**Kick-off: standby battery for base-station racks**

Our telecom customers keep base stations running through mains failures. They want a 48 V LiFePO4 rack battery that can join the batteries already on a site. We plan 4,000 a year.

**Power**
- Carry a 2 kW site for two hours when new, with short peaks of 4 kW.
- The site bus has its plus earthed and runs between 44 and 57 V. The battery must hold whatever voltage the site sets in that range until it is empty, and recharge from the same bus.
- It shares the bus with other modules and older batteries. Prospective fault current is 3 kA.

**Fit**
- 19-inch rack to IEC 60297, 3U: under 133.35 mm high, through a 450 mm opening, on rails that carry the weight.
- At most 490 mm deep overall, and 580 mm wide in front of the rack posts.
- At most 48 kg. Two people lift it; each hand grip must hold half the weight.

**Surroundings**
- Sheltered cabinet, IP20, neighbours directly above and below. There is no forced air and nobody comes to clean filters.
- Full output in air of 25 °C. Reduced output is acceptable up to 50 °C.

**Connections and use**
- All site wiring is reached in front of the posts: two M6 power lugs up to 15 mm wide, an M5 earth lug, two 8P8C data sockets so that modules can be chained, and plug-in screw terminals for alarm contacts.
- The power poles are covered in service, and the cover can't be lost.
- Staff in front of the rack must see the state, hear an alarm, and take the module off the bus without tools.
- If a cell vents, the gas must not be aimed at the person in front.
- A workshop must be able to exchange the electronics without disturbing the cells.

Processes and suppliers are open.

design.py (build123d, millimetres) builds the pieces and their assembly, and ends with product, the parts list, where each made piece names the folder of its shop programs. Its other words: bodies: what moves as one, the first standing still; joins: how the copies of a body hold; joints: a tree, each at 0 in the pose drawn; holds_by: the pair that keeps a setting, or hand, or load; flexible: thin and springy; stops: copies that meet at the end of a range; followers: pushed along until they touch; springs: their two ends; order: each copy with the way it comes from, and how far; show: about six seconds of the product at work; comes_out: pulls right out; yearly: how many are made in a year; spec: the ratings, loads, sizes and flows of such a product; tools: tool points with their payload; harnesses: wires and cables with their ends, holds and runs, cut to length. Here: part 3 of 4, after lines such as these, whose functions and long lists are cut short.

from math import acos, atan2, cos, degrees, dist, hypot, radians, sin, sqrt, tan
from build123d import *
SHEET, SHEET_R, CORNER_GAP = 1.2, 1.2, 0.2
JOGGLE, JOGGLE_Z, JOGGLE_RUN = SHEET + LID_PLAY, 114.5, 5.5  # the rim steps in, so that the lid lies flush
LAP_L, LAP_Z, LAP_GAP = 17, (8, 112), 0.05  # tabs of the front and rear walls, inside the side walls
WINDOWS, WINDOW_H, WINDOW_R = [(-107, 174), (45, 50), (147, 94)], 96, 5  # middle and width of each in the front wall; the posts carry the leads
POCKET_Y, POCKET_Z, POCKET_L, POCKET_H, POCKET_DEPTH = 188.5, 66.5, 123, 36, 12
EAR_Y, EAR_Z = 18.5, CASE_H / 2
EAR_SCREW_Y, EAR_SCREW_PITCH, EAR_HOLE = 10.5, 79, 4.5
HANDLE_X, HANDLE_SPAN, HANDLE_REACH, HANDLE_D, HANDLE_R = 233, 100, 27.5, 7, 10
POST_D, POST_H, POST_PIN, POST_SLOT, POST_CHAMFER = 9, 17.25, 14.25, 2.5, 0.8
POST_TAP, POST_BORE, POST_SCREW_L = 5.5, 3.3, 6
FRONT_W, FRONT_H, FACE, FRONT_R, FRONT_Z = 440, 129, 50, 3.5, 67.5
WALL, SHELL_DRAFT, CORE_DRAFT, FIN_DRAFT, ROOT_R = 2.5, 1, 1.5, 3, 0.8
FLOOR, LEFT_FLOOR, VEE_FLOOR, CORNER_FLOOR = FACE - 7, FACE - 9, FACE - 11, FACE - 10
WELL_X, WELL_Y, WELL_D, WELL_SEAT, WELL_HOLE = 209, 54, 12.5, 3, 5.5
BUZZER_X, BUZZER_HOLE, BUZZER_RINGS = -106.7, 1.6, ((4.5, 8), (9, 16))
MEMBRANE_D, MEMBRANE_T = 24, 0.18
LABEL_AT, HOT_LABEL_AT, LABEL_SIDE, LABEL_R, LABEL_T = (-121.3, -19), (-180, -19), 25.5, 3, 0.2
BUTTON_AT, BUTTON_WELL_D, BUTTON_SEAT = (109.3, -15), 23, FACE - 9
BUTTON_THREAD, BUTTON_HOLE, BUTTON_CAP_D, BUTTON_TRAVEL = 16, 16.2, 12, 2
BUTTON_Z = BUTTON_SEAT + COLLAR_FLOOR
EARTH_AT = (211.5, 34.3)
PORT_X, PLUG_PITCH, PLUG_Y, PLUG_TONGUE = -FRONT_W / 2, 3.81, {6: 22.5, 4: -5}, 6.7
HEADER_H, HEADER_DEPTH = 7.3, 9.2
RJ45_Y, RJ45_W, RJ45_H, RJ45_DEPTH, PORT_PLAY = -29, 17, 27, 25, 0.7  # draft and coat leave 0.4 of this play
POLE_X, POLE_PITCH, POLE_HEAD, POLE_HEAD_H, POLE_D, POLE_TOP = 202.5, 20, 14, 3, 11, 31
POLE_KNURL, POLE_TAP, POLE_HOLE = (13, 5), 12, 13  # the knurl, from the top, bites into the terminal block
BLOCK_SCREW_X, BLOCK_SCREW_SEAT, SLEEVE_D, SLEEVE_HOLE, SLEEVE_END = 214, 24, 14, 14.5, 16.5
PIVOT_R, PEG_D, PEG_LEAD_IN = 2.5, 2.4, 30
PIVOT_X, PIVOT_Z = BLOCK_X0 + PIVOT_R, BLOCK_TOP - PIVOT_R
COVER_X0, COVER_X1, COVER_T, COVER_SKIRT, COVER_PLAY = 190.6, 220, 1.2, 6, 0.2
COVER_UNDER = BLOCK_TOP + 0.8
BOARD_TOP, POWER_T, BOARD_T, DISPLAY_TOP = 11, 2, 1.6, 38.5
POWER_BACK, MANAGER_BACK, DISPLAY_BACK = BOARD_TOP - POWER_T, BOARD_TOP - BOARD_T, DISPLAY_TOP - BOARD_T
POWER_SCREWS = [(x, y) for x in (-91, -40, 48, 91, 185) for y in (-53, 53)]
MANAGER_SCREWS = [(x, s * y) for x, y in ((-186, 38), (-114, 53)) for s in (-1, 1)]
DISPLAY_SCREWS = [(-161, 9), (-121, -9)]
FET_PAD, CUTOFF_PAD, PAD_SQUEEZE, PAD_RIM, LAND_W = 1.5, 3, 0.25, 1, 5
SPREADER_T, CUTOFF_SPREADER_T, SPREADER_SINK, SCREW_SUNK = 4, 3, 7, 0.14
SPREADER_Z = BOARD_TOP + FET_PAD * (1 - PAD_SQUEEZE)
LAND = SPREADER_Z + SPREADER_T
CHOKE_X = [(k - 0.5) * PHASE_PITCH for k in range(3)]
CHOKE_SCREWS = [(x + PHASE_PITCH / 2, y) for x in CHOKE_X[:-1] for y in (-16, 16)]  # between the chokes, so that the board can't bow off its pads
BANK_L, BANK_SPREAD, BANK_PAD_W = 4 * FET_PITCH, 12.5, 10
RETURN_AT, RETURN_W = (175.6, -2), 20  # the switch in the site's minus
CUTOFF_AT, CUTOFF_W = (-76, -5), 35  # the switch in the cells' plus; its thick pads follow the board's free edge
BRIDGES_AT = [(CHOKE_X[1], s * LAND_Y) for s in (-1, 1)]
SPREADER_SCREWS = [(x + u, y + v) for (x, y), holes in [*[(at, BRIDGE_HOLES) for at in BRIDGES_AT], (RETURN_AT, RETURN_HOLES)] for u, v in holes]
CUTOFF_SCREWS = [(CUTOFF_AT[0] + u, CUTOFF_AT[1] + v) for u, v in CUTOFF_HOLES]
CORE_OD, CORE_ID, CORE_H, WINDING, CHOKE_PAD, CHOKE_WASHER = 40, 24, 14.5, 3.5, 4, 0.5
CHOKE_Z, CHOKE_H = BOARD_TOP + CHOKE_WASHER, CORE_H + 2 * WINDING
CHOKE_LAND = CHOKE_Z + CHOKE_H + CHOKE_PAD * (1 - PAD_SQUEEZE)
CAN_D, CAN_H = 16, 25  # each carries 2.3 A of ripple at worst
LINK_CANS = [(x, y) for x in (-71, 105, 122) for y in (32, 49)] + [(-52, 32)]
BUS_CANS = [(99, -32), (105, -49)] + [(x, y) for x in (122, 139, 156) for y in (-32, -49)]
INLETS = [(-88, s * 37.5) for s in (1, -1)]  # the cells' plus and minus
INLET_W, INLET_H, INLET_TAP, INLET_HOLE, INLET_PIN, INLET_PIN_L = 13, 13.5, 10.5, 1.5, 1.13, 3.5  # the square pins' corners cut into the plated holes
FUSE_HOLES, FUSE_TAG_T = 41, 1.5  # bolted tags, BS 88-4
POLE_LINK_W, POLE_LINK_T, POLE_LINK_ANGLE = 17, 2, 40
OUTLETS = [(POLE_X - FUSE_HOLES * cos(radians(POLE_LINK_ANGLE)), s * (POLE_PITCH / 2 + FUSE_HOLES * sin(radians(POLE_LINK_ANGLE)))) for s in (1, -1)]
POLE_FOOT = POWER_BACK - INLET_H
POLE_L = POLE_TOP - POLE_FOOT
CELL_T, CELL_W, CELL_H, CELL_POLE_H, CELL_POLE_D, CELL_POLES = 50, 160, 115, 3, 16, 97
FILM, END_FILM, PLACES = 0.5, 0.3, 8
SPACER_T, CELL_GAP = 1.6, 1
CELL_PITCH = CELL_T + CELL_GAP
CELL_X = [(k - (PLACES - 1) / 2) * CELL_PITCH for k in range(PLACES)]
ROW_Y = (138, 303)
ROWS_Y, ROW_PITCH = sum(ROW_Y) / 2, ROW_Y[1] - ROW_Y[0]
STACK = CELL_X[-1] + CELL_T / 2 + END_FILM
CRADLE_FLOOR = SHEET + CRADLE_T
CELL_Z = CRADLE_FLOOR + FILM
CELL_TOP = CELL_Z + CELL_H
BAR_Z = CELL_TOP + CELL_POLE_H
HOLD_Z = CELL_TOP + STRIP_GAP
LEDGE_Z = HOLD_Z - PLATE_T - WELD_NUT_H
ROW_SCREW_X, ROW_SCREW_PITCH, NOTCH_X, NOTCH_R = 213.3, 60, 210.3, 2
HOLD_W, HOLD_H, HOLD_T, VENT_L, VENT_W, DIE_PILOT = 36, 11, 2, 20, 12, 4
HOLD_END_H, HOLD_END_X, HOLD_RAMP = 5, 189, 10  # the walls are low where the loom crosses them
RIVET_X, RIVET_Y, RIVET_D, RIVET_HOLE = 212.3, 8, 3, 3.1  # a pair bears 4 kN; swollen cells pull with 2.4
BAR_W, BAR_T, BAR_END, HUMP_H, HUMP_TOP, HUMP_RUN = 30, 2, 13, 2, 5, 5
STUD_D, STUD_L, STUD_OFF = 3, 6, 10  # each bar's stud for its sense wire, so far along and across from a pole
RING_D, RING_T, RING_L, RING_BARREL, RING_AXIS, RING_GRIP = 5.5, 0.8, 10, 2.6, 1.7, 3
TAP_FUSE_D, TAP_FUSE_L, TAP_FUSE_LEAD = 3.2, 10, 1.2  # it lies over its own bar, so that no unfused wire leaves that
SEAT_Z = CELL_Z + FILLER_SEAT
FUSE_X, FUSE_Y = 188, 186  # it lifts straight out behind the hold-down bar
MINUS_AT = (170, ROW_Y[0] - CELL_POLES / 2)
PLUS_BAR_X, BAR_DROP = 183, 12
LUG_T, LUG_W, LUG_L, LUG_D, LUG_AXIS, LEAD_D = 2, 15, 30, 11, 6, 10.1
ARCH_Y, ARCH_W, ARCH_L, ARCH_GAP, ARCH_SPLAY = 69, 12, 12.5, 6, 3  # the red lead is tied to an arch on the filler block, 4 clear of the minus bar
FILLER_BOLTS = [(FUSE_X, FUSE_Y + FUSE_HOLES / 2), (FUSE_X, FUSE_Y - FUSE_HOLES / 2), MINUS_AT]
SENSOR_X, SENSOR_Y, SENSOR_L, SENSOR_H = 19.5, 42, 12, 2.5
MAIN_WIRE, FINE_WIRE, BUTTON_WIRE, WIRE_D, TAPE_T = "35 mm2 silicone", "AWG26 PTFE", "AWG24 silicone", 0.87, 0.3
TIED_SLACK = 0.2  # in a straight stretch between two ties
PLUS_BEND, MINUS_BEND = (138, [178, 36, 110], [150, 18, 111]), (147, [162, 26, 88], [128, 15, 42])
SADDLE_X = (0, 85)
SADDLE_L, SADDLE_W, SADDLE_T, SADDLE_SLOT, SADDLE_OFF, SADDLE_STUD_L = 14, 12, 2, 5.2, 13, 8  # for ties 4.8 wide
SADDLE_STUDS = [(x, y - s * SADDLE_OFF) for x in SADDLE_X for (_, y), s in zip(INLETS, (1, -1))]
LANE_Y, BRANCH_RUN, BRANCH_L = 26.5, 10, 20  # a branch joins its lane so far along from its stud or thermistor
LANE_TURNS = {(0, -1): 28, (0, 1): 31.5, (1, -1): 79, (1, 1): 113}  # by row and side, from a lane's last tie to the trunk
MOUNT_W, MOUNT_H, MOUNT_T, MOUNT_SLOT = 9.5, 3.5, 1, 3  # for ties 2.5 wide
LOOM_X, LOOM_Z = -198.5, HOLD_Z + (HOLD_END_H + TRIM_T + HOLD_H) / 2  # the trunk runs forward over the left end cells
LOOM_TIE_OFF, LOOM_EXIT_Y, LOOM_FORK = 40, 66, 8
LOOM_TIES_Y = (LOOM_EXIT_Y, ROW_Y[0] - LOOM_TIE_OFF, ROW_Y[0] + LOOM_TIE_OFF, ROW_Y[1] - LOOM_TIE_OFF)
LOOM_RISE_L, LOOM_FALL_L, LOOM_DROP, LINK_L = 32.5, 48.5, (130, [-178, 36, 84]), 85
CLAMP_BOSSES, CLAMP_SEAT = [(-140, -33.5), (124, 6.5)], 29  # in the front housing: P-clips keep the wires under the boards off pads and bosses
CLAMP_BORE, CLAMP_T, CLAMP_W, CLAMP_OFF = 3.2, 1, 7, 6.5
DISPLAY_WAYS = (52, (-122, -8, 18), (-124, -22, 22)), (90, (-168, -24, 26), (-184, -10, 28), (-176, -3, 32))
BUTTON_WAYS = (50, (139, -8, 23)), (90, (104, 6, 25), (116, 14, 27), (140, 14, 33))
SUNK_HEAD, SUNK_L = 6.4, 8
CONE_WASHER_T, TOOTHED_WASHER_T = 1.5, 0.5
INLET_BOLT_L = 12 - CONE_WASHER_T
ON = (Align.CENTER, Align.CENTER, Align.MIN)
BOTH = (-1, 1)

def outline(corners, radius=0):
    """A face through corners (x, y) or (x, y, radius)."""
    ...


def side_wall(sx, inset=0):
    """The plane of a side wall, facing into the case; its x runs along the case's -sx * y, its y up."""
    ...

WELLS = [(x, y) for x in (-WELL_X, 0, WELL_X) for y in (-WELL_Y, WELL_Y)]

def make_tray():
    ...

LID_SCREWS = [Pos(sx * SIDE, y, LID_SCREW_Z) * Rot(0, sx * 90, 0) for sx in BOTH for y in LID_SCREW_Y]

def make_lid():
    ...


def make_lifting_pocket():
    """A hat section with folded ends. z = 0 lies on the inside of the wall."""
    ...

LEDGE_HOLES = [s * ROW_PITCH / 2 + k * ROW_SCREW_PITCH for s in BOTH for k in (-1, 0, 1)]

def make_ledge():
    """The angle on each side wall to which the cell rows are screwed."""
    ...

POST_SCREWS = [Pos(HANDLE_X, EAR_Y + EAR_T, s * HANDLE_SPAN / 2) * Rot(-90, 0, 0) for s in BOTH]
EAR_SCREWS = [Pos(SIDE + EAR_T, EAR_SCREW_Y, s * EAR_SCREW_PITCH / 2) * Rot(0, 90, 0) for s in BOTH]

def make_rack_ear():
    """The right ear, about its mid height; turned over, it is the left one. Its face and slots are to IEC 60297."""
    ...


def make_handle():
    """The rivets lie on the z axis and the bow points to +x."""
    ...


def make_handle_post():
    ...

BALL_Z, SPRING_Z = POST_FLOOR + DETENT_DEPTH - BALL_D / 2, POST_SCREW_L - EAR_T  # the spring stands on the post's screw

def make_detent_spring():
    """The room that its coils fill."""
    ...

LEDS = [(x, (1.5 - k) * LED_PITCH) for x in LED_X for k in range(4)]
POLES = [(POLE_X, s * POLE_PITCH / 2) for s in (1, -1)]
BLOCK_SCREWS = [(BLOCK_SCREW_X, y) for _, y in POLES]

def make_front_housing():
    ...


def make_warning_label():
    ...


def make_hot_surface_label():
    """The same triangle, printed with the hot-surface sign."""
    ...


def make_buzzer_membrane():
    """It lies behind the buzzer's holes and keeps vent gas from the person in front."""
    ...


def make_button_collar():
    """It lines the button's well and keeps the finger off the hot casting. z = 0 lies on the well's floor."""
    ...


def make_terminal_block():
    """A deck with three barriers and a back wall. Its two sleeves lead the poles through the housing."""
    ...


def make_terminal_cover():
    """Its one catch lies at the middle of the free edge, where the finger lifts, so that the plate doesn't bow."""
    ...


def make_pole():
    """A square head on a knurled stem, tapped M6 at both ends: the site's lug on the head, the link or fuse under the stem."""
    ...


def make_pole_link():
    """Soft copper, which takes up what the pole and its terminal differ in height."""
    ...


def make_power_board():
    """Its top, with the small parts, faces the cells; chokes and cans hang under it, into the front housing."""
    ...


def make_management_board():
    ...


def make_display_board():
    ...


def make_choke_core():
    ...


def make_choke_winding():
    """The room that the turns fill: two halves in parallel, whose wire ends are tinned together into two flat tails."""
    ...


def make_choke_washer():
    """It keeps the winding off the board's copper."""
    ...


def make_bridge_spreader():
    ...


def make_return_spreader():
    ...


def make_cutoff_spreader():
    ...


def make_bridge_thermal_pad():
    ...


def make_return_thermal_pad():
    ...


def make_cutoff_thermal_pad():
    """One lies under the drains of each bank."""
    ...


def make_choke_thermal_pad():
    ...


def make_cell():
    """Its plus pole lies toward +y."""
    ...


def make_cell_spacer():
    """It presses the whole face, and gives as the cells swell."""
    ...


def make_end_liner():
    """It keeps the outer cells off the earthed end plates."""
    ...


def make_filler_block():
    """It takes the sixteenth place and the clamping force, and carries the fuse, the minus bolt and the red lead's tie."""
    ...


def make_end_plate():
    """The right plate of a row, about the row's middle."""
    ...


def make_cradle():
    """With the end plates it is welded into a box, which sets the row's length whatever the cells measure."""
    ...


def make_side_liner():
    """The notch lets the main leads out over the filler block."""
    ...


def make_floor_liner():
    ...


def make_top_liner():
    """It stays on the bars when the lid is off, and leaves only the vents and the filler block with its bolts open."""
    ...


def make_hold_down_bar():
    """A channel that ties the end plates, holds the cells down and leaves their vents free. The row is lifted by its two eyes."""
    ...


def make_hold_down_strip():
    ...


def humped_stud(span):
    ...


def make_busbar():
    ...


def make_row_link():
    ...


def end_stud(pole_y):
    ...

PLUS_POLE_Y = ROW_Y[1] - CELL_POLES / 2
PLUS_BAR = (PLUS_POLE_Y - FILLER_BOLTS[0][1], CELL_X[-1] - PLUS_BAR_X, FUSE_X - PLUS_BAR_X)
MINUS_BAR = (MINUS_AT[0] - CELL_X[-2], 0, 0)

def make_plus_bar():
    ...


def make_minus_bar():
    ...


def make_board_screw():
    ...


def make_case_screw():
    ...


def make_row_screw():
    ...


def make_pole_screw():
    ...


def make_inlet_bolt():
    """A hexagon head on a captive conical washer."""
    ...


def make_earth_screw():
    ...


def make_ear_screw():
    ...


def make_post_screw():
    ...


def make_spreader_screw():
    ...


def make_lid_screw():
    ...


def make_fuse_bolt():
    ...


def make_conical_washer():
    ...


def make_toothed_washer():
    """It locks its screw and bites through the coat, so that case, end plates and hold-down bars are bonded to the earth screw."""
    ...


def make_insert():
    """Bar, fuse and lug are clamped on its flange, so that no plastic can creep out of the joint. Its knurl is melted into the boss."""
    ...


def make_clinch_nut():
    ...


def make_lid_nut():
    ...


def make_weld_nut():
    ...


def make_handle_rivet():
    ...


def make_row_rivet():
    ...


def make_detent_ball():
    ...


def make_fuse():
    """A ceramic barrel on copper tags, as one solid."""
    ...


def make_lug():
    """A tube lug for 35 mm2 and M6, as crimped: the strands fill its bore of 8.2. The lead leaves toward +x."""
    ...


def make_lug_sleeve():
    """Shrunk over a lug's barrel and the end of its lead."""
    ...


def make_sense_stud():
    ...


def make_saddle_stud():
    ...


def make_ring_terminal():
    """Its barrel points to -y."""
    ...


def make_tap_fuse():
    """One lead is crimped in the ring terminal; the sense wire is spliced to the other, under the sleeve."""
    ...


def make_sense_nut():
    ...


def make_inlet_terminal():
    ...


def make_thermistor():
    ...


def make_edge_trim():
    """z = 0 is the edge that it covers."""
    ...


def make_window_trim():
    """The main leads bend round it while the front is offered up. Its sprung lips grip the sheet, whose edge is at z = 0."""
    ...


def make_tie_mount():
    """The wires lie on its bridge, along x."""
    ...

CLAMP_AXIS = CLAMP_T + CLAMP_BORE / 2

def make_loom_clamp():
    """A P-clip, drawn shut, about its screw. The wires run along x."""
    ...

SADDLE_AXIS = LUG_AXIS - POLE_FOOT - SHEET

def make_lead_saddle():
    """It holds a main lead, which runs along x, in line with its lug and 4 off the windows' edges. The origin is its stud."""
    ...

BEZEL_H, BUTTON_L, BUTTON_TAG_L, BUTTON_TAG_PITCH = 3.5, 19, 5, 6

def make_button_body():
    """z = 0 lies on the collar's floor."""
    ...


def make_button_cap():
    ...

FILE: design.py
def make_button_nut():
    with BuildPart() as nut:
        with BuildSketch():
            RegularPolygon(19 / 2, 6, major_radius=False)
            Circle(BUTTON_THREAD / 2, mode=Mode.SUBTRACT)
        extrude(amount=3)
    return nut.part


def make_led():
    """A 3 mm lamp on its spacer."""
    tip = FACE + 0.5 - DISPLAY_TOP
    with BuildPart() as led:
        Cylinder(1.5, tip, align=ON)
        fillet(led.edges().sort_by(Axis.Z)[-1], 1.4)
        Cylinder(2, tip - 4.2, align=ON)
    return led.part


def make_buzzer():
    with BuildPart() as buzzer:
        Cylinder(6, 7.5, align=ON)
        with Locations((0, 0, 7.5)):
            Hole(1, 1.5)
    return buzzer.part


def make_data_socket():
    """Two 8P8C sockets in one shield, latches outward (IEC 60603-7). The mouths lie on x = 0."""
    with BuildPart() as socket:
        Box(RJ45_DEPTH, RJ45_W, RJ45_H, align=(Align.MIN, Align.CENTER, Align.MIN))
        with BuildSketch(Plane.YZ.shift_origin((0, 0, RJ45_H / 2))):
            with Locations((0, 2.4)):
                for width, height in ((11.9, 6.9), (6.3, 8.5), (4.1, 10.1)):
                    Rectangle(width, height, align=(Align.CENTER, Align.MIN))
            mirror(about=Plane.XZ)
        extrude(amount=15, mode=Mode.SUBTRACT)
        with Locations(*[(9, (k - 3.5) * 1.02, RJ45_H / 2) for k in range(8)]):
            Box(12, 0.45, 6.4)
    return socket.part


def signal_header(ways):
    """Its mouth lies on x = 0."""
    with BuildPart() as header:
        Box(HEADER_DEPTH, ways * PLUG_PITCH + 1.4, HEADER_H, align=(Align.MIN, Align.CENTER, Align.MIN))
        with Locations((0, 0, HEADER_H / 2)):
            Box(2 * PLUG_TONGUE, ways * PLUG_PITCH, HEADER_H - 1.6, mode=Mode.SUBTRACT)
        with Locations((PLUG_TONGUE / 2 + 1, 0, HEADER_H / 2)), GridLocations(0, PLUG_PITCH, 1, ways):
            Box(PLUG_TONGUE, 0.8, 0.8)
    return header.part


def signal_plug(ways):
    side = [(0, -0.7), (0, 10.4), (-7.3, 10.4), (-7.8, 7), (-10, 6.6), (-10, 5.9), (-9.4, 5.9), (-9.4, -0.7)]
    with BuildPart() as plug:
        extrude(Plane.XZ * outline(side), (ways * PLUG_PITCH + 0.8) / 2, both=True)
        with Locations((PLUG_TONGUE / 2, 0, HEADER_H / 2)):
            Box(PLUG_TONGUE, ways * PLUG_PITCH - 0.2, HEADER_H - 1.8)
        with GridLocations(0, PLUG_PITCH, 1, ways):
            with Locations((PLUG_TONGUE / 2 + 0.5, 0, HEADER_H / 2)):  # contact
                Box(PLUG_TONGUE, 0.8, 0.8, mode=Mode.SUBTRACT)
            with Locations((-9.4, 0, 2.9)):  # wire entry
                Box(8, 2.8, 5, mode=Mode.SUBTRACT)
            with Locations((-6.2, 0, 10.4)):  # test opening
                Box(0.8, 1.8, 3, mode=Mode.SUBTRACT)
            with Locations((-3.5, 0, 9.4)):  # clamp screw
                Cylinder(1.45, 1, align=ON, mode=Mode.SUBTRACT)
                Box(2.4, 0.5, 1.2, mode=Mode.SUBTRACT)
    return plug.part


def make_header_6():
    return signal_header(6)


def make_header_4():
    return signal_header(4)


def make_plug_6():
    return signal_plug(6)


def make_plug_4():
    return signal_plug(4)


def make_capacitor():
    with BuildPart() as can:
        Cylinder(CAN_D / 2, CAN_H, align=ON)
        fillet(can.edges().sort_by(Axis.Z)[-1], 0.8)
    return can.part


# ======================================================================== Places

FRONT = Pos(0, 0, FRONT_Z) * Rot(90, 0, 0)


def facing(at, z):
    """A place on the front module, toward the viewer."""
    return FRONT * Pos(*at, z)


def backward(at, z):
    """A place on the front module, toward the cells."""
    return facing(at, z) * Rot(180, 0, 0)


EARS = [Pos(0, 0, EAR_Z) * Rot(0, turn, 0) for turn in (180, 0)]  # left, right
ENDS = [Rot(0, 0, turn) for turn in (180, 0)]

PIN_Y = EAR_Y - POST_PIN
POSTS = [ear * Pos(HANDLE_X, EAR_Y, s * HANDLE_SPAN / 2) * Rot(90, 0, 0) for ear in EARS for s in BOTH]
ROW_SCREWS = [(sx * ROW_SCREW_X, y + k * ROW_SCREW_PITCH, HOLD_Z) for y in ROW_Y for sx in BOTH for k in BOTH]
BAR_SCREWS = [(sx * ROW_SCREW_X, y, HOLD_Z + HOLD_T) for y in ROW_Y for sx in BOTH]

# The string runs from minus, beside the filler, leftward along the front row and back along the rear row to plus.
CELLS = [(0, k) for k in range(PLACES - 1)] + [(1, k) for k in range(PLACES)]  # row and place; even places have plus to the rear
BUSBARS = [(row, k, 1 if (k + row) % 2 else -1) for row, k in CELLS if (row, k + 1) in CELLS]  # row, left place, side of the row
BUSBARS_AT = [Pos(CELL_X[k] + CELL_PITCH / 2, ROW_Y[row] + side * CELL_POLES / 2, BAR_Z) * Rot(0, 0, 90 - 90 * side) for row, k, side in BUSBARS]
ROW_LINK_AT = Pos(CELL_X[0], ROWS_Y, BAR_Z) * Rot(0, 0, -90)
PLUS_BAR_AT, MINUS_BAR_AT = Pos(PLUS_BAR_X, PLUS_POLE_Y, BAR_Z) * Rot(0, 0, -90), Pos(CELL_X[-2], MINUS_AT[1], BAR_Z)
STUDDED = [*[(bar, humped_stud(CELL_PITCH)) for bar in BUSBARS_AT], (ROW_LINK_AT, humped_stud(ROW_PITCH - CELL_POLES)),
           (PLUS_BAR_AT, end_stud(PLUS_BAR[1])), (MINUS_BAR_AT, end_stud(MINUS_BAR[1]))]
STUDS = {(bar * Pos(*stud)).position: bar.position.X for bar, stud in STUDDED}  # each with its bar's place along the row
TAPS = [(row, stud, 1 if stud.Y > y else -1) for row, y in enumerate(ROW_Y)  # row, stud and side, from minus to plus
        for stud in sorted(STUDS, key=STUDS.get, reverse=not row) if abs(stud.Y - y) < CELL_W / 2]
RINGS = [Pos(at) * Pos(0, 0, BAR_T) * Rot(0, 0, 90 - 90 * side) for _, at, side in TAPS]
SENSORS = [(row, CELL_X[k] + SENSOR_X, side) for row, k, side in ((0, 2, 1), (0, 5, -1), (1, 2, -1), (1, 5, 1))]
# The sense harness is tied where each tap joins its lane, and along its trunk
MOUNTS = [*[Pos(stud.X - BRANCH_RUN, ROW_Y[row] + side * LANE_Y, CELL_TOP) for row, stud, side in TAPS],
          *[Pos(LOOM_X, y, CELL_TOP) * Rot(0, 0, 90) for y in LOOM_TIES_Y]]
LUGS = [
    Pos(*FILLER_BOLTS[1], SEAT_Z) * Rot(0, 0, -90),
    Pos(*MINUS_AT, SEAT_Z + BAR_T) * Rot(0, 0, -90),
    *[backward(at, POLE_FOOT) for at in INLETS],
]
POLE_LINK_AT, SITE_FUSE_AT = (backward(((px + x) / 2, (py + y) / 2), POLE_FOOT) * Rot(0, 0, s * POLE_LINK_ANGLE) for (px, py), (x, y), s in zip(POLES, OUTLETS, (1, -1)))
LINK_BOLTS = [backward(at, POLE_FOOT - under) for *ends, under in zip(POLES, OUTLETS, (POLE_LINK_T, FUSE_TAG_T)) for at in ends]
BOLT_SEATS = [Pos(*at, SEAT_Z + BAR_T + top) for at, top in zip(FILLER_BOLTS, (FUSE_TAG_T, FUSE_TAG_T, LUG_T))]
SADDLES = [backward(at, -SHEET) * end for at, end in zip(SADDLE_STUDS, 2 * ENDS)]
CLAMPS = [backward(at, CLAMP_SEAT) * end for at, end in zip(CLAMP_BOSSES, ENDS)]

if __name__ == "__main__":
    pocket, ledge, nut, ear, handle, post, rivet = (make_lifting_pocket(), make_ledge(), make_clinch_nut(), make_rack_ear(), make_handle(),
                                                    make_handle_post(), make_handle_rivet())
    ear_screw, case_screw, board_screw, pole_screw = make_ear_screw(), make_case_screw(), make_board_screw(), make_pole_screw()
    cell, spacer, end_plate, cradle, side_liner, floor_liner = make_cell(), make_cell_spacer(), make_end_plate(), make_cradle(), make_side_liner(), make_floor_liner()
    stud, ring, sense_nut = make_sense_stud(), make_ring_terminal(), make_sense_nut()
    busbar, sensor, hold_bar, hold_strip = make_busbar(), make_thermistor(), make_hold_down_bar(), make_hold_down_strip()
    insert, washer, bolt, lug, pole = make_insert(), make_conical_washer(), make_fuse_bolt(), make_lug(), make_pole()
    capacitor, core, winding, choke_washer, led = make_capacitor(), make_choke_core(), make_choke_winding(), make_choke_washer(), make_led()
    bridge_pad, choke_pad = make_bridge_thermal_pad(), make_choke_thermal_pad()
    trim, mount, saddle, saddle_stud, inlet = make_edge_trim(), make_tie_mount(), make_lead_saddle(), make_saddle_stud(), make_inlet_terminal()
    ball, spring, end_liner, toothed_washer = make_detent_ball(), make_detent_spring(), make_end_liner(), make_toothed_washer()
    lid_nut, lid_screw, lug_sleeve, clamp = make_lid_nut(), make_lid_screw(), make_lug_sleeve(), make_loom_clamp()
    fuse, tap_fuse, inlet_bolt, weld_nut, row_screw = make_fuse(), make_tap_fuse(), make_inlet_bolt(), make_weld_nut(), make_row_screw()
    row_rivet = make_row_rivet()
    post_screw, bridge_spreader, spreader_screw, cutoff_pad = make_post_screw(), make_bridge_spreader(), make_spreader_screw(), make_cutoff_thermal_pad()
    cell_middle = CELL_Z + CELL_H / 2
    assembly = Compound(children=[
        Location() * make_tray(),  # Tray-1
        Location() * make_lid(),  # Lid-1
        *[side_wall(sx, SHEET).location * Pos(-sx * POCKET_Y, POCKET_Z) * pocket for sx in BOTH],  # Lifting pocket
        *[Pos(0, ROWS_Y, 0) * end * ledge for end in ENDS],  # Ledge
        *[Pos(sx * ROW_SCREW_X, ROWS_Y + y, LEDGE_Z) * weld_nut for sx in BOTH for y in LEDGE_HOLES],  # Ledge nut
        *[backward(at, -SHEET) * nut for at in WELLS],  # Front nut
        *[side_wall(sx, 2 * SHEET + LAP_GAP).location * Pos(-sx * EAR_SCREW_Y, EAR_Z + s * EAR_SCREW_PITCH / 2) * nut for sx in BOTH for s in BOTH],  # Ear nut
        *[place * Pos(0, 0, -SHEET - JOGGLE) * Rot(180, 0, 0) * lid_nut for place in LID_SCREWS],  # Lid nut
        *[place * lid_screw for place in LID_SCREWS],  # Lid screw
        *[place * ear for place in EARS],  # Rack ear
        *[place * at * ear_screw for place in EARS for at in EAR_SCREWS],  # Ear screw
        *[place * Pos(HANDLE_X, PIN_Y, 0) * handle for place in EARS],  # Handle
        *[place * post for place in POSTS],  # Handle post
        *[place * Pos(0, 0, BALL_Z) * ball for place in POSTS],  # Detent ball
        *[place * Pos(0, 0, SPRING_Z) * spring for place in POSTS],  # Detent spring
        *[place * Pos(HANDLE_X, PIN_Y, (s * HANDLE_SPAN + POST_D) / 2) * rivet for place in EARS for s in BOTH],  # Handle rivet
        *[place * at * post_screw for place in EARS for at in POST_SCREWS],  # Post screw
        *[Pos(0, y, SHEET) * cradle for y in ROW_Y],  # Cradle
        *[Pos(0, y, CRADLE_FLOOR) * floor_liner for y in ROW_Y],  # Floor liner
        Pos(0, ROWS_Y, HOLD_Z + HOLD_H) * make_top_liner(),  # Top liner-1
        *[Pos(CELL_X[k], ROW_Y[row], CELL_Z) * Rot(0, 0, 180 * (k % 2)) * cell for row, k in CELLS],  # Cell
        *[Plane.YZ.offset(x + (CELL_PITCH - SPACER_T) / 2).location * Pos(y, cell_middle) * spacer for y in ROW_Y for x in CELL_X[:-1]],  # Cell spacer
        *[Plane.YZ.offset(x).location * Pos(y, cell_middle) * end_liner for y in ROW_Y for x in (-STACK, STACK - END_FILM)],  # End liner
        Pos(CELL_X[-1], ROW_Y[0], CELL_Z) * make_filler_block(),  # Filler block-1
        *[Pos(*at, SEAT_Z) * insert for at in FILLER_BOLTS],  # Insert
        *[Pos(0, y, 0) * end * end_plate for y in ROW_Y for end in ENDS],  # End plate
        *[Pos(0, y + (s * (CELL_W + FILM) + FILM) / 2, cell_middle) * Rot(90, 0, 0) * side_liner for y in ROW_Y for s in BOTH],  # Side liner
        *[place * busbar for place in BUSBARS_AT],  # Busbar
        ROW_LINK_AT * make_row_link(),  # Row link-1
        PLUS_BAR_AT * make_plus_bar(),  # Plus bar-1
        MINUS_BAR_AT * make_minus_bar(),  # Minus bar-1
        *[Pos(at) * stud for at in STUDS],  # Sense stud
        *[place * ring for place in RINGS],  # Ring terminal
        *[place * Pos(0, -RING_L, RING_AXIS) * Rot(90, 0, 0) * tap_fuse for place in RINGS],  # Tap fuse
        *[Pos(at) * Pos(0, 0, BAR_T + RING_T) * sense_nut for at in STUDS],  # Sense nut
        *[Pos(x, ROW_Y[row] + side * SENSOR_Y, CELL_TOP) * sensor for row, x, side in SENSORS],  # Thermistor
        *[Pos(0, y, CELL_TOP) * hold_strip for y in ROW_Y],  # Hold-down strip
        *[Pos(0, y, HOLD_Z) * hold_bar for y in ROW_Y],  # Hold-down bar
        *[Pos(sx * RIVET_X, y + s * RIVET_Y, HOLD_Z + HOLD_T) * row_rivet for y in ROW_Y for sx in BOTH for s in BOTH],  # Row rivet
        *[Pos(LOOM_X, y + s * (HOLD_W - HOLD_T) / 2, HOLD_Z + HOLD_END_H) * trim for y in ROW_Y for s in BOTH],  # Edge trim
        facing((WINDOWS[0][0] + WINDOWS[0][1] / 2, 0), -SHEET / 2) * Rot(0, 0, 90) * Rot(-90, 0, 0) * make_window_trim(),  # Window trim-1
        *[place * mount for place in MOUNTS],  # Tie mount
        *[place * Pos(0, 0, -SHEET) * saddle_stud for place in SADDLES],  # Saddle stud
        *[place * saddle for place in SADDLES],  # Lead saddle
        *[place * Pos(0, 0, SADDLE_T) * sense_nut for place in SADDLES],  # Saddle nut
        *[Pos(at) * toothed_washer for at in ROW_SCREWS + BAR_SCREWS],  # Toothed washer
        *[Pos(at) * Pos(0, 0, TOOTHED_WASHER_T) * row_screw for at in ROW_SCREWS + BAR_SCREWS],  # Row screw
        *[place * fuse for place in (Pos(FUSE_X, FUSE_Y, SEAT_Z + BAR_T), SITE_FUSE_AT * Rot(0, 0, 90))],  # Fuse
        POLE_LINK_AT * make_pole_link(),  # Pole link-1
        *[place * lug for place in LUGS],  # Lug
        *[place * Pos(0, 0, LUG_AXIS) * lug_sleeve for place in LUGS],  # Lug sleeve
        *[seat * washer for seat in BOLT_SEATS],  # Conical washer
        *[seat * Pos(0, 0, CONE_WASHER_T) * bolt for seat in BOLT_SEATS],  # Fuse bolt
        FRONT * make_front_housing(),  # Front housing-1
        *[facing(at, WELL_SEAT) * toothed_washer for at in WELLS],  # Toothed washer
        *[facing(at, WELL_SEAT + TOOTHED_WASHER_T) * case_screw for at in WELLS],  # Front screw
        facing(LABEL_AT, FACE) * make_warning_label(),  # Warning label-1
        facing(HOT_LABEL_AT, FACE) * make_hot_surface_label(),  # Hot-surface label-1
        facing((BUZZER_X, 0), FACE - WALL - MEMBRANE_T) * make_buzzer_membrane(),  # Buzzer membrane-1
        facing(BUTTON_AT, BUTTON_SEAT) * make_button_collar(),  # Button collar-1
        facing(EARTH_AT, CORNER_FLOOR) * make_earth_screw(),  # Earth screw-1
        FRONT * make_terminal_block(),  # Terminal block-1
        FRONT * make_terminal_cover(),  # Terminal cover-1
        *[facing(at, BLOCK_SCREW_SEAT) * board_screw for at in BLOCK_SCREWS],  # Block screw
        *[facing(at, POLE_FOOT) * pole for at in POLES],  # Pole
        *[backward(at, POWER_BACK) * inlet for at in INLETS],  # Inlet terminal
        *[backward(at, POWER_BACK) * inlet for at in OUTLETS],  # Outlet terminal
        *[facing(at, POLE_TOP) * pole_screw for at in POLES],  # Pole screw
        *[place * inlet_bolt for place in LINK_BOLTS],  # Link bolt
        *[backward(at, POLE_FOOT - LUG_T) * inlet_bolt for at in INLETS],  # Inlet bolt
        facing(BUTTON_AT, BUTTON_Z) * make_button_body(),  # Button body-1
        facing(BUTTON_AT, BUTTON_Z) * make_button_cap(),  # Button cap-1
        backward(BUTTON_AT, BUTTON_SEAT - WALL) * make_button_nut(),  # Button nut-1
        facing((0, 0), DISPLAY_BACK) * make_display_board(),  # Display board-1
        *[facing(at, DISPLAY_TOP) * led for at in LEDS if at != LEDS[1]],  # Green LED
        facing(LEDS[1], DISPLAY_TOP) * led,  # Red LED-1
        facing((BUZZER_X, 0), DISPLAY_TOP) * make_buzzer(),  # Buzzer-1
        *[backward(at, DISPLAY_BACK) * board_screw for at in DISPLAY_SCREWS],  # Board screw
        *[place * clamp for place in CLAMPS],  # Loom clamp
        *[place * Pos(0, 0, 2 * CLAMP_T) * board_screw for place in CLAMPS],  # Clamp screw
        facing((0, 0), MANAGER_BACK) * make_management_board(),  # Management board-1
        facing((PORT_X, RJ45_Y), BOARD_TOP) * make_data_socket(),  # Data socket-1
        facing((PORT_X, PLUG_Y[6]), BOARD_TOP) * make_header_6(),  # Header 6-1
        facing((PORT_X, PLUG_Y[4]), BOARD_TOP) * make_header_4(),  # Header 4-1
        facing((PORT_X, PLUG_Y[6]), BOARD_TOP) * make_plug_6(),  # Plug 6-1
        facing((PORT_X, PLUG_Y[4]), BOARD_TOP) * make_plug_4(),  # Plug 4-1
        *[backward(at, MANAGER_BACK) * board_screw for at in MANAGER_SCREWS],  # Board screw
        backward((0, 0), BOARD_TOP) * make_power_board(),  # Power board-1
        *[facing(at, BOARD_TOP) * capacitor for at in LINK_CANS + BUS_CANS],  # Capacitor
        *[facing((x, 0), BOARD_TOP) * choke_washer for x in CHOKE_X],  # Choke washer
        *[facing((x, 0), CHOKE_Z) * core for x in CHOKE_X],  # Choke core
        *[facing((x, 0), CHOKE_Z) * winding for x in CHOKE_X],  # Choke winding
        *[facing(at, SPREADER_Z) * bridge_spreader for at in BRIDGES_AT],  # Bridge spreader
        facing(RETURN_AT, SPREADER_Z) * make_return_spreader(),  # Return spreader-1
        facing(CUTOFF_AT, LAND - CUTOFF_SPREADER_T) * make_cutoff_spreader(),  # Cutoff spreader-1
        *[backward(at, SPREADER_Z + SCREW_SUNK) * spreader_screw for at in SPREADER_SCREWS],  # Spreader screw
        *[backward(at, LAND - CUTOFF_SPREADER_T + SCREW_SUNK) * spreader_screw for at in CUTOFF_SCREWS],  # Spreader screw
        *[facing(at, SPREADER_Z - FET_PAD) * bridge_pad for at in BRIDGES_AT],  # Bridge thermal pad
        *[facing(CUTOFF_AT, LAND - CUTOFF_SPREADER_T - CUTOFF_PAD) * Pos(s * BANK_SPREAD, 0) * cutoff_pad for s in BOTH],  # Cutoff thermal pad
        facing(RETURN_AT, SPREADER_Z - FET_PAD) * make_return_thermal_pad(),  # Return thermal pad-1
        *[facing((x, 0), CHOKE_LAND - CHOKE_PAD) * choke_pad for x in CHOKE_X],  # Choke thermal pad
        *[backward(at, POWER_BACK) * board_screw for at in POWER_SCREWS + CHOKE_SCREWS],  # Board screw
    ])


# ======================================================================== Wiring

ABOVE, BELOW, BEFORE, BEHIND, LEFT, RIGHT = [0, 0, 1], [0, 0, -1], [0, -1, 0], [0, 1, 0], [-1, 0, 0], [1, 0, 0]


def rows_swapped(ways):
    return [ways[k ^ 1] for k in range(len(ways))]


# The boards' sockets, from pin 1 on. The link's rows change places from board to board, so that its wires don't cross.
POWER_LINK = ["+12V", "GND", "SHUNT_P", "SHUNT_N", "CHG_EN", "DSG_EN", "PRESSED", "PRE_EN", "TO_CONV", "FROM_CONV", "RUN", "GND"]
MANAGER_LINK = rows_swapped(POWER_LINK)
DISPLAY_LINK = ["+3V3", "LAMP_DATA", "LAMP_LATCH", "LAMP_SHIFT", "BEEP", "GND"]
BUTTON_LINK = ["BUTTON", "PRESS"]
WIRE_NETS = [f"WIRE{n}" for n in range(len(TAPS))]
SENSE_WAYS = rows_swapped(["NTC1", "NTC2", "NTC_BACK", "NTC_BACK", *WIRE_NETS, "NTC_BACK", "NTC_BACK", "NTC3", "NTC4"])
MINUS_BOLT, PLUS_BOLT = "Fuse bolt-3", "Fuse bolt-2"


def spot(place, x=0, y=0, z=0):
    return (place * Pos(x, y, z)).position


def point(*at):
    return [round(v, 2) for v in Vector(*at)]


def main_lead(n, name, net, colour, pole, bolt, holds, runs):
    """It is bolted to its inlet on the bench and goes ahead of the front through the left window; it is tied down once its other lug is bolted."""
    lug = lambda k, on, out: {"on": on, "drawn": f"Lug-{k}", "by": "ring M6", "at": point(spot(LUGS[k - 1], LUG_L, 0, LUG_AXIS)), "out": out}
    tie = lambda k: {"tie": f"Lead saddle-{k}", "at": point(spot(SADDLES[k - 1], 0, SADDLE_OFF, SADDLE_AXIS)), "along": LEFT, "after": bolt}
    middle, right = SADDLE_X
    return {"name": name, "after": f"Inlet bolt-{n}",
            "ends": {"cells": {**lug(n, pole, BEFORE), "after": bolt}, "inlet": lug(n + 2, f"Inlet terminal-{n}", RIGHT)},
            "holds": {**holds, "right post": tie(n + 2), "middle post": tie(n)},
            "runs": [*runs, ["right post", right - middle + TIED_SLACK, "middle post", middle - INLETS[n - 1][0] - LUG_L + TIED_SLACK, "inlet"]],
            "wires": [[net, "cells.1", "inlet.1", f"{MAIN_WIRE} {colour}", 100]]}


def main_leads():
    """The free bends take up what the cut lengths scatter. The red one is sleeved, for it passes between the blue lead and the plus outlet's bolt."""
    arch = {"tie": "Filler block-1", "at": [FUSE_X, ARCH_Y, SEAT_Z + LUG_AXIS], "along": BEFORE, "after": PLUS_BOLT}
    to_arch = spot(LUGS[0], LUG_L).Y - ARCH_Y + TIED_SLACK
    sleeved = {"via": ["arch", *PLUS_BEND, "right post"], "cover": "red sleeve"}
    return [main_lead(1, "Plus lead", "BAT", "red", "Fuse-1", PLUS_BOLT, {"arch": arch}, [["cells", to_arch, "arch"], sleeved]),
            main_lead(2, "Minus lead", "BAT_N", "blue", "Minus bar-1", MINUS_BOLT, {}, [["cells", *MINUS_BEND, "right post"]])]


def sense_branches():
    """Lane, name, end, tie and wires of each tap and thermistor. A tap's wire is soldered to its fuse under the sleeve; a thermistor comes with its pair."""
    branches = []
    for n, ((row, _, side), ring, net) in enumerate(zip(TAPS, RINGS, WIRE_NETS)):
        end = {"on": f"Tap fuse-{n + 1}", "by": "solder", "at": point(spot(ring, 0, -RING_L - TAP_FUSE_L, RING_AXIS)), "out": [0, -side, 0]}
        wire = [net, f"tap{n}.1", f"plug.{SENSE_WAYS.index(net) + 1}", f"{FINE_WIRE} {'red' if n else 'black'}", 0.1]
        branches.append(((row, side), f"tap{n}", end, {"tie": f"Tie mount-{n + 1}"}, [wire]))
    for n, (row, x, side) in enumerate(SENSORS, 1):
        at, pin = [x, ROW_Y[row] + side * (SENSOR_Y - SENSOR_L / 2), CELL_TOP + SENSOR_H / 2], SENSE_WAYS.index(f"NTC{n}") + 1
        end = {"on": f"Thermistor-{n}", "by": "lead", "at": at, "out": [0, -side, 0], "row": RIGHT, "pitch": 1}
        pair = [[f"NTC{n}", f"ntc{n}.1", f"plug.{pin}", f"{FINE_WIRE} yellow", 0.001],
                ["NTC_BACK", f"ntc{n}.2", f"plug.{pin + (2, -2)[row]}", f"{FINE_WIRE} white", 0.001]]
        branches.append(((row, side), f"ntc{n}", end, {}, pair))
    return branches


def on_mount(x, y, wires):
    """The middle of a taped bundle that lies on a tie mount."""
    return point(x, y, CELL_TOP + MOUNT_H + 0.6 * WIRE_D * sqrt(wires) + TAPE_T)

def sense_harness():
    """Four lanes, taped with glass cloth, run left into a trunk. That crosses the hold-down bars' low ends on edge trims, and drops to its plug in a braid."""
    ends, holds, runs, wires = {"plug": {"board": "Management board-1", "ref": "J2", "after": MINUS_BOLT}}, {}, [], []
    taped = lambda *via: {"via": list(via), "cover": "tape"}
    span = lambda a, b: [a, round(dist(holds[a]["at"], holds[b]["at"]) + TIED_SLACK, 1), b]
    last, counts = {}, {}
    for lane, name, end, tie, own in sorted(sense_branches(), key=lambda branch: -branch[2]["at"][0]):
        (row, side), hold = lane, f"{name} {'tie' if tie else 'fork'}"
        counts[lane] = counts.get(lane, 0) + len(own)
        ends[name] = end
        holds[hold] = {**tie, "at": on_mount(end["at"][0] - BRANCH_RUN, ROW_Y[row] + side * LANE_Y, counts[lane]), "along": LEFT}
        runs += [[name, BRANCH_L, hold], *([taped(*span(last[lane], hold))] if lane in last else [])]
        wires += own
        last[lane] = hold
    for k, (y, lanes) in enumerate(zip(LOOM_TIES_Y, (4, 4, 2, 2)), 1):
        holds[f"trunk{k}"] = {"tie": f"Tie mount-{len(TAPS) + k}", "at": on_mount(LOOM_X, y, lanes * counts[0, 1]), "along": BEFORE}
    holds["fork"] = {"at": [LOOM_X, ROW_Y[0] + LOOM_FORK, LOOM_Z], "along": BEFORE}
    over = lambda row, side: [LOOM_X, ROW_Y[row] + side * (HOLD_W - HOLD_T) / 2, LOOM_Z]
    turn = lambda *lane: [last[lane], LANE_TURNS[lane]]
    runs += [taped(*turn(1, 1), over(1, -1), "trunk4"), taped(*turn(1, -1), "trunk4"), taped(*span("trunk4", "trunk3")),
             taped(*turn(0, 1), "fork"), taped("trunk3", LOOM_RISE_L, "fork", LOOM_FALL_L, over(0, -1), "trunk2"), taped(*turn(0, -1), "trunk2"),
             {"via": [*span("trunk2", "trunk1"), *LOOM_DROP, "plug"], "cover": "braid"}]
    return {"name": "Sense harness", "after": "Sense nut-1", "ends": ends, "holds": holds, "runs": runs, "wires": wires}


def link_loom():
    """It arches over the cut-off switch, midway between the main leads. The shunt's millivolts go by a twisted pair."""
    supply, pair = {"+12V": ("red", 0.3), "GND": ("black", 0.15)}, {"SHUNT_P": "white", "SHUNT_N": "blue"}
    ways = [(net, k + 1, (k ^ 1) + 1, *supply.get(net, (pair.get(net, "grey"), 0.005))) for k, net in enumerate(POWER_LINK)]
    plug = {"ref": "J1", "keyed": "polarised housings; the loom is alike from both ends, so either plug suits either board"}
    return {"name": "Link loom", "after": "Board screw-7",
            "ends": {"power": {"board": "Power board-1", **plug}, "manager": {"board": "Management board-1", **plug}},
            "runs": [{"via": ["power", LINK_L, "manager"], "cover": "sleeve"}],
            "wires": [[net, f"power.{a}", f"manager.{b}", f"{FINE_WIRE} {colour}", amps] for net, a, b, colour, amps in ways if net not in pair],
            "cables": [{"kind": "2xAWG26 twisted pair PTFE", "d": 2 * WIRE_D, "from": "power", "to": "manager",
                        "cores": [[net, str(a), str(b), colour, amps] for net, a, b, colour, amps in ways if net in pair]}]}


def clipped_loom(n, name, ends, ways, wires):
    """It is clipped into the housing first. The loop beyond the clip lets it be plugged in while its board is held off the bosses."""
    (first, second), clip = ends, {"by": f"Loom clamp-{n}", "at": point(spot(CLAMPS[n - 1], 0, CLAMP_OFF, CLAMP_AXIS)), "along": LEFT}
    fixed, loop = ([length, *[point(spot(FRONT, *at)) for at in through]] for length, *through in ways)
    return {"name": name, "after": f"Clamp screw-{n}", "ends": ends, "holds": {"clip": clip},
            "runs": [{"via": [first, *fixed, "clip", *loop, second], "cover": "sleeve"}], "wires": wires}


def display_loom():
    ends = {"display": {"board": "Display board-1", "ref": "J1"}, "manager": {"board": "Management board-1", "ref": "J3"}}
    wires = [[net, f"manager.{k}", f"display.{k}", f"{FINE_WIRE} {colour}", 0.06 if net in ("+3V3", "GND") else 0.005]
             for k, (net, colour) in enumerate(zip(DISPLAY_LINK, ("red", "white", "yellow", "grey", "blue", "black")), 1)]
    return clipped_loom(1, "Display loom", ends, DISPLAY_WAYS, wires)


def button_lead():
    """Its insulated flag receptacles are pushed onto the tags once the button's nut is tight."""
    tags = point(spot(facing(BUTTON_AT, BUTTON_Z - BUTTON_L - BUTTON_TAG_L / 2)))
    ends = {"button": {"on": "Button body-1", "by": "flag 2.8", "at": tags, "out": RIGHT, "row": ABOVE, "pitch": BUTTON_TAG_PITCH},
            "power": {"board": "Power board-1", "ref": "J6"}}
    wires = [[net, f"power.{k}", f"button.{k}", f"{BUTTON_WIRE} {colour}", 0.001] for k, (net, colour) in enumerate(zip(BUTTON_LINK, ("red", "white")), 1)]
    return clipped_loom(2, "Button lead", ends, BUTTON_WAYS, wires)


# ======================================================================== Product


def copies(name, first, last=None):
    """Copies first to last of a piece, or 1 to first."""
    return [f"{name}-{k}" for k in (range(first, last + 1) if last else range(1, first + 1))]


def made(name, material, finish, **more):
    return {name: {"folder": name.lower().replace(" ", "_").replace("-", "_"), "material": material, "finish": finish, **more}}


def thread(d, pitch, start, end, male=True):
    return [{"male": male, "d": d, "pitch": pitch, "from": [0, 0, start], "to": [0, 0, end]}]


def put(names, way=None, travel=20, **more):
    return {"put": [names] if isinstance(names, str) else names, **({"from": way, "travel": travel} if way else {}), **more}


def joined(names, to, how):
    return [[name, to, how] for name in names]


BLACK = "#38383b paint"
CELL_AT = {place: f"Cell-{k}" for k, place in enumerate(CELLS, 1)} | {(0, PLACES - 1): "Filler block-1"}
BAR_ON = {(row, k + j, side): f"Busbar-{n}" for n, (row, k, side) in enumerate(BUSBARS, 1) for j in (0, 1)} | {
    (0, 0, 1): "Row link-1", (1, 0, -1): "Row link-1", (0, PLACES - 2, -1): "Minus bar-1", (1, PLACES - 1, -1): "Plus bar-1"}
BARS = [*copies("Busbar", len(BUSBARS)), "Row link-1", "Plus bar-1", "Minus bar-1"]
SUNK_SCREWS = {length: {"bought": f"countersunk cross-recess screw M4x{length}, small head 6.4, with locking patch", "material": "bolt steel 23MnB4",
                        "finish": "blackened steel", "grams": length / 10, "threads": thread(4, 0.7, -1.2, -length)} for length in (SUNK_L, POST_SCREW_L)}
POWER_TERMINAL = {"bought": "press-fit power terminal M6, 25 pins, 250 A", "material": "brass C360", "finish": "tin", "grams": 18,
                  "threads": thread(6, 1, INLET_H, INLET_H - INLET_TAP, False)}
POWER_BOLT = {"bought": "hexagon bolt M6x12 with captive conical washer, DIN 6900-5", "material": "bolt steel 23MnB4", "finish": "zinc steel", "grams": 6,
              "threads": thread(6, 1, 0, -INLET_BOLT_L)}
LOCK_NUT = {"bought": "hexagon nut M3 with captive toothed spring washer", "material": "cold-heading steel C10C", "finish": "zinc steel", "grams": 0.4,
            "threads": thread(STUD_D, 0.5, 0, TOOTHED_WASHER_T + 2.4, False)}
SPREADERS = [*copies("Bridge spreader", 2), "Return spreader-1", "Cutoff spreader-1"]
PAD_SEATS = {**{f"Bridge thermal pad-{n}": f"Bridge spreader-{n}" for n in (1, 2)}, "Return thermal pad-1": "Return spreader-1",
             **dict.fromkeys(copies("Cutoff thermal pad", 2), "Cutoff spreader-1"), **dict.fromkeys(copies("Choke thermal pad", 3), "Front housing-1")}
CANS = copies("Capacitor", len(LINK_CANS + BUS_CANS))
BUTTON = "push button switch 16 mm, momentary, 3 A 60 V DC"
COVER_SWING = round(90 + degrees(acos((PIVOT_R - 0.2) / hypot(COVER_UNDER - PIVOT_Z, PIVOT_X - COVER_X0)) - atan2(PIVOT_X - COVER_X0, COVER_UNDER - PIVOT_Z)))


def cell_under(row, x):
    return CELL_AT[row, round((x - CELL_X[0]) / CELL_PITCH)]


def row_stack(row):
    """A row's pieces from left to right."""
    spacers = [f"End liner-{2 * row + 1}", *copies("Cell spacer", row * (PLACES - 1) + 1, (row + 1) * (PLACES - 1)), f"End liner-{2 * row + 2}"]
    return [*[name for k in range(PLACES) for name in (spacers[k], CELL_AT[row, k])], spacers[-1]]


def row_steps(row):
    """The stack is pressed 1 short and pushed through a funnel into its box, whose plates the jig backs until the bar is riveted on."""
    n, (first, *rest) = row + 1, ["@filler" if name == "Filler block-1" else name for name in row_stack(row)]
    return [{"group": f"box {n}", "steps": [put(f"Cradle-{n}"), put(copies("End plate", 2 * n - 1, 2 * n), ABOVE, 100)]},
            {"group": f"stack {n}", "steps": [put(first), *[put(name, RIGHT) for name in rest], put(f"Side liner-{2 * n - 1}", BEFORE), put(f"Side liner-{2 * n}", BEHIND)]},
            {"group": f"row {n}", "steps": [put(f"@box {n}"), put(f"Floor liner-{n}", ABOVE, 130), put(f"@stack {n}", ABOVE, 130),
                                            *[put(f"Hold-down {name}-{n}", ABOVE) for name in ("strip", "bar")], put(copies("Row rivet", 4 * n - 3, 4 * n), ABOVE, 12)]}]


def ear_steps(n):
    pair = lambda name: copies(name, 2 * n - 1, 2 * n)
    return [{"group": f"handle {n}", "steps": [put(f"Handle-{n}"), put(pair("Handle post"), BEHIND), put(pair("Handle rivet"), ABOVE, 12),
                                               put(pair("Detent ball"), BEHIND), put(pair("Detent spring"), BEHIND)]},
            {"group": f"ear {n}", "steps": [put(f"Rack ear-{n}"), put(f"@handle {n}", BEFORE), put(pair("Post screw"), BEHIND)]},
            put(f"@ear {n}", (LEFT, RIGHT)[n - 1], 40), put(pair("Ear screw"), (LEFT, RIGHT)[n - 1], 12)]


product = {
    "name": "48 V 100 Ah LiFePO4 telecom rack battery, 3U",
    "yearly": 4000,
    "pieces": {
        **made("Tray", "steel DC01", BLACK),
        **made("Lid", "steel DC01", BLACK),
        **made("Lifting pocket", "steel DC01", BLACK),
        **made("Ledge", "steel DC01", BLACK),
        **made("Rack ear", "steel DC01", BLACK),
        **made("Handle", "stainless steel 304", "stainless steel"),  # bright-drawn like its posts, to 400 MPa of yield at least
        **made("Handle post", "stainless steel 303", "stainless steel"),
        **made("Detent spring", "stainless steel 304", "stainless steel"),  # spring-hard wire
        **made("Front housing", "aluminium A380", "#303033 paint"),
        **made("Warning label", "PET", "#e3cd35 plastic"),
        **made("Hot-surface label", "PET", "#e3cd35 plastic"),
        **made("Buzzer membrane", "aramid paper", "#e8dfc4 plastic"),
        **made("Button collar", "PBT-GF30 V0", "black plastic"),
        **made("Terminal block", "PBT-GF30 V0", "black plastic"),
        **made("Terminal cover", "PC V0", "clear", flexible=True),
        **made("Pole", "copper ETP", "tin", threads=thread(6, 1, 0, POLE_TAP, False) + thread(6, 1, POLE_L, POLE_L - POLE_TAP, False)),
        **made("Pole link", "copper ETP", "tin"),
        **made("Floor liner", "PC V0", "black plastic"),
        **made("Top liner", "PC V0", "black plastic"),
        **made("Side liner", "G10 laminate", "#d8b93c plastic"),
        **made("End liner", "G10 laminate", "#d8b93c plastic"),
        **made("Cell spacer", "foam", "black rubber"),  # firm microcellular polyurethane, 0.15 MPa as fitted
        **made("Filler block", "PC-ABS V0", "dark grey plastic"),
        **made("End plate", "structural steel S355", "zinc steel"),  # the cold-forming grade S355MC
        **made("Cradle", "steel DC01", "zinc steel"),
        **made("Hold-down bar", "steel DC01", "zinc steel"),
        **made("Hold-down strip", "foam", "black rubber"),  # soft EPDM, 0.04 MPa as fitted
        **made("Busbar", "aluminium 1050-H14", "aluminium"),
        **made("Row link", "aluminium 1050-H14", "aluminium"),
        **made("Plus bar", "aluminium 1050-H14", "nickel"),
        **made("Minus bar", "aluminium 1050-H14", "nickel"),
        **made("Power board", "FR4", "green plastic"),
        **made("Management board", "FR4", "green plastic"),
        **made("Display board", "FR4", "green plastic"),
        **made("Choke core", "powder core iron", "black paint"),  # low-loss Fe-Si-Al powder of permeability 60
        **made("Choke winding", "copper winding", "copper"),
        **made("Choke washer", "aramid paper", "#e8dfc4 plastic"),
        **made("Bridge spreader", "aluminium 6063-T6", "aluminium"),
        **made("Return spreader", "aluminium 6063-T6", "aluminium"),
        **made("Cutoff spreader", "aluminium 6063-T6", "aluminium"),
        # Soft gap pads filled with ceramic, 3 W/m K
        **made("Bridge thermal pad", "silicone", "#8fa3b8 rubber"),
        **made("Return thermal pad", "silicone", "#8fa3b8 rubber"),
        **made("Cutoff thermal pad", "silicone", "#8fa3b8 rubber"),
        **made("Choke thermal pad", "silicone", "#8fa3b8 rubber"),
        "Cell": {"bought": "prismatic LiFePO4 cell 3.2 V 100 Ah, 160 x 50 x 118", "material": "aluminium 3003-H14", "finish": "#1f5fd0 plastic", "grams": 1980},
        "Fuse": {"bought": "bolted fuse 150 A 150 V DC 20 kA, tags at 41", "material": "copper", "finish": "#e6e2d6 plastic", "grams": 28},
        "Tap fuse": {"bought": "axial in-line fuse 1 A 125 V DC, breaks 300 A, in a shrink sleeve", "material": "copper", "finish": "black plastic", "grams": 0.3},
        "Lug": {"bought": "tube cable lug 35 mm2 M6", "material": "copper", "finish": "tin", "grams": 13},
        "Lug sleeve": {"bought": "heat-shrink tubing 12/6, cut to length", "material": "LDPE",
                       "finish": "black plastic", "grams": 0.5, "flexible": True},
        "Ring terminal": {"bought": "crimp ring terminal M3 for 0.5 mm2", "material": "copper", "finish": "tin", "grams": 0.3},
        "Inlet terminal": POWER_TERMINAL,
        "Outlet terminal": POWER_TERMINAL,
        "Thermistor": {"bought": "NTC thermistor 10k, flat epoxy head", "material": "cast epoxy", "finish": "black plastic", "grams": 0.3},
        "Edge trim": {"bought": "adhesive-lined edge protection strip for 2 sheet, cut to length", "material": "PA6", "finish": "black plastic", "grams": 0.1},
        "Window trim": {"bought": "clip-on edge protector for 1.2 sheet, cut to length", "material": "PA6", "finish": "black plastic", "grams": 1, "flexible": True},
        "Tie mount": {"bought": "self-adhesive cable tie mount 9.5 x 9.5, for ties 2.5 wide", "material": "PA6", "finish": "white plastic", "grams": 0.15},
        "Loom clamp": {"bought": "cable P-clip 3.2 mm, for M3, heat-stabilised for 120 C", "material": "PA6", "finish": "black plastic", "grams": 0.3},
        "Lead saddle": {"bought": "screw-on cable tie saddle, for ties 4.8 wide and M3, heat-stabilised for 120 C", "material": "PA6", "finish": "white plastic", "grams": 1.4},
        "Button body": {"bought": BUTTON, "material": "PA6", "finish": "black plastic", "grams": 5, "threads": thread(BUTTON_THREAD, 1, 0, -11)},
        "Button cap": {"bought": BUTTON, "material": "PC", "finish": "#e8303c plastic", "grams": 1},
        "Button nut": {"bought": "panel nut M16x1, 19 across flats", "material": "brass C360", "finish": "nickel", "grams": 3, "threads": thread(BUTTON_THREAD, 1, 0, 3, False)},
        "Green LED": {"bought": "LED 3 mm green, clear lens, on a spacer", "material": "cast epoxy", "finish": "clear", "grams": 0.2},
        "Red LED": {"bought": "LED 3 mm red, on a spacer", "material": "cast epoxy", "finish": "#7a1418 plastic", "grams": 0.2},
        "Buzzer": {"bought": "buzzer 12 x 7.5, 3.3 V 25 mA", "material": "PBT-GF30", "finish": "black plastic", "grams": 1.5},
        "Data socket": {"bought": "shielded RJ45 socket, two ports stacked", "material": "brass C260", "finish": "nickel", "inside": "black plastic", "grams": 11},
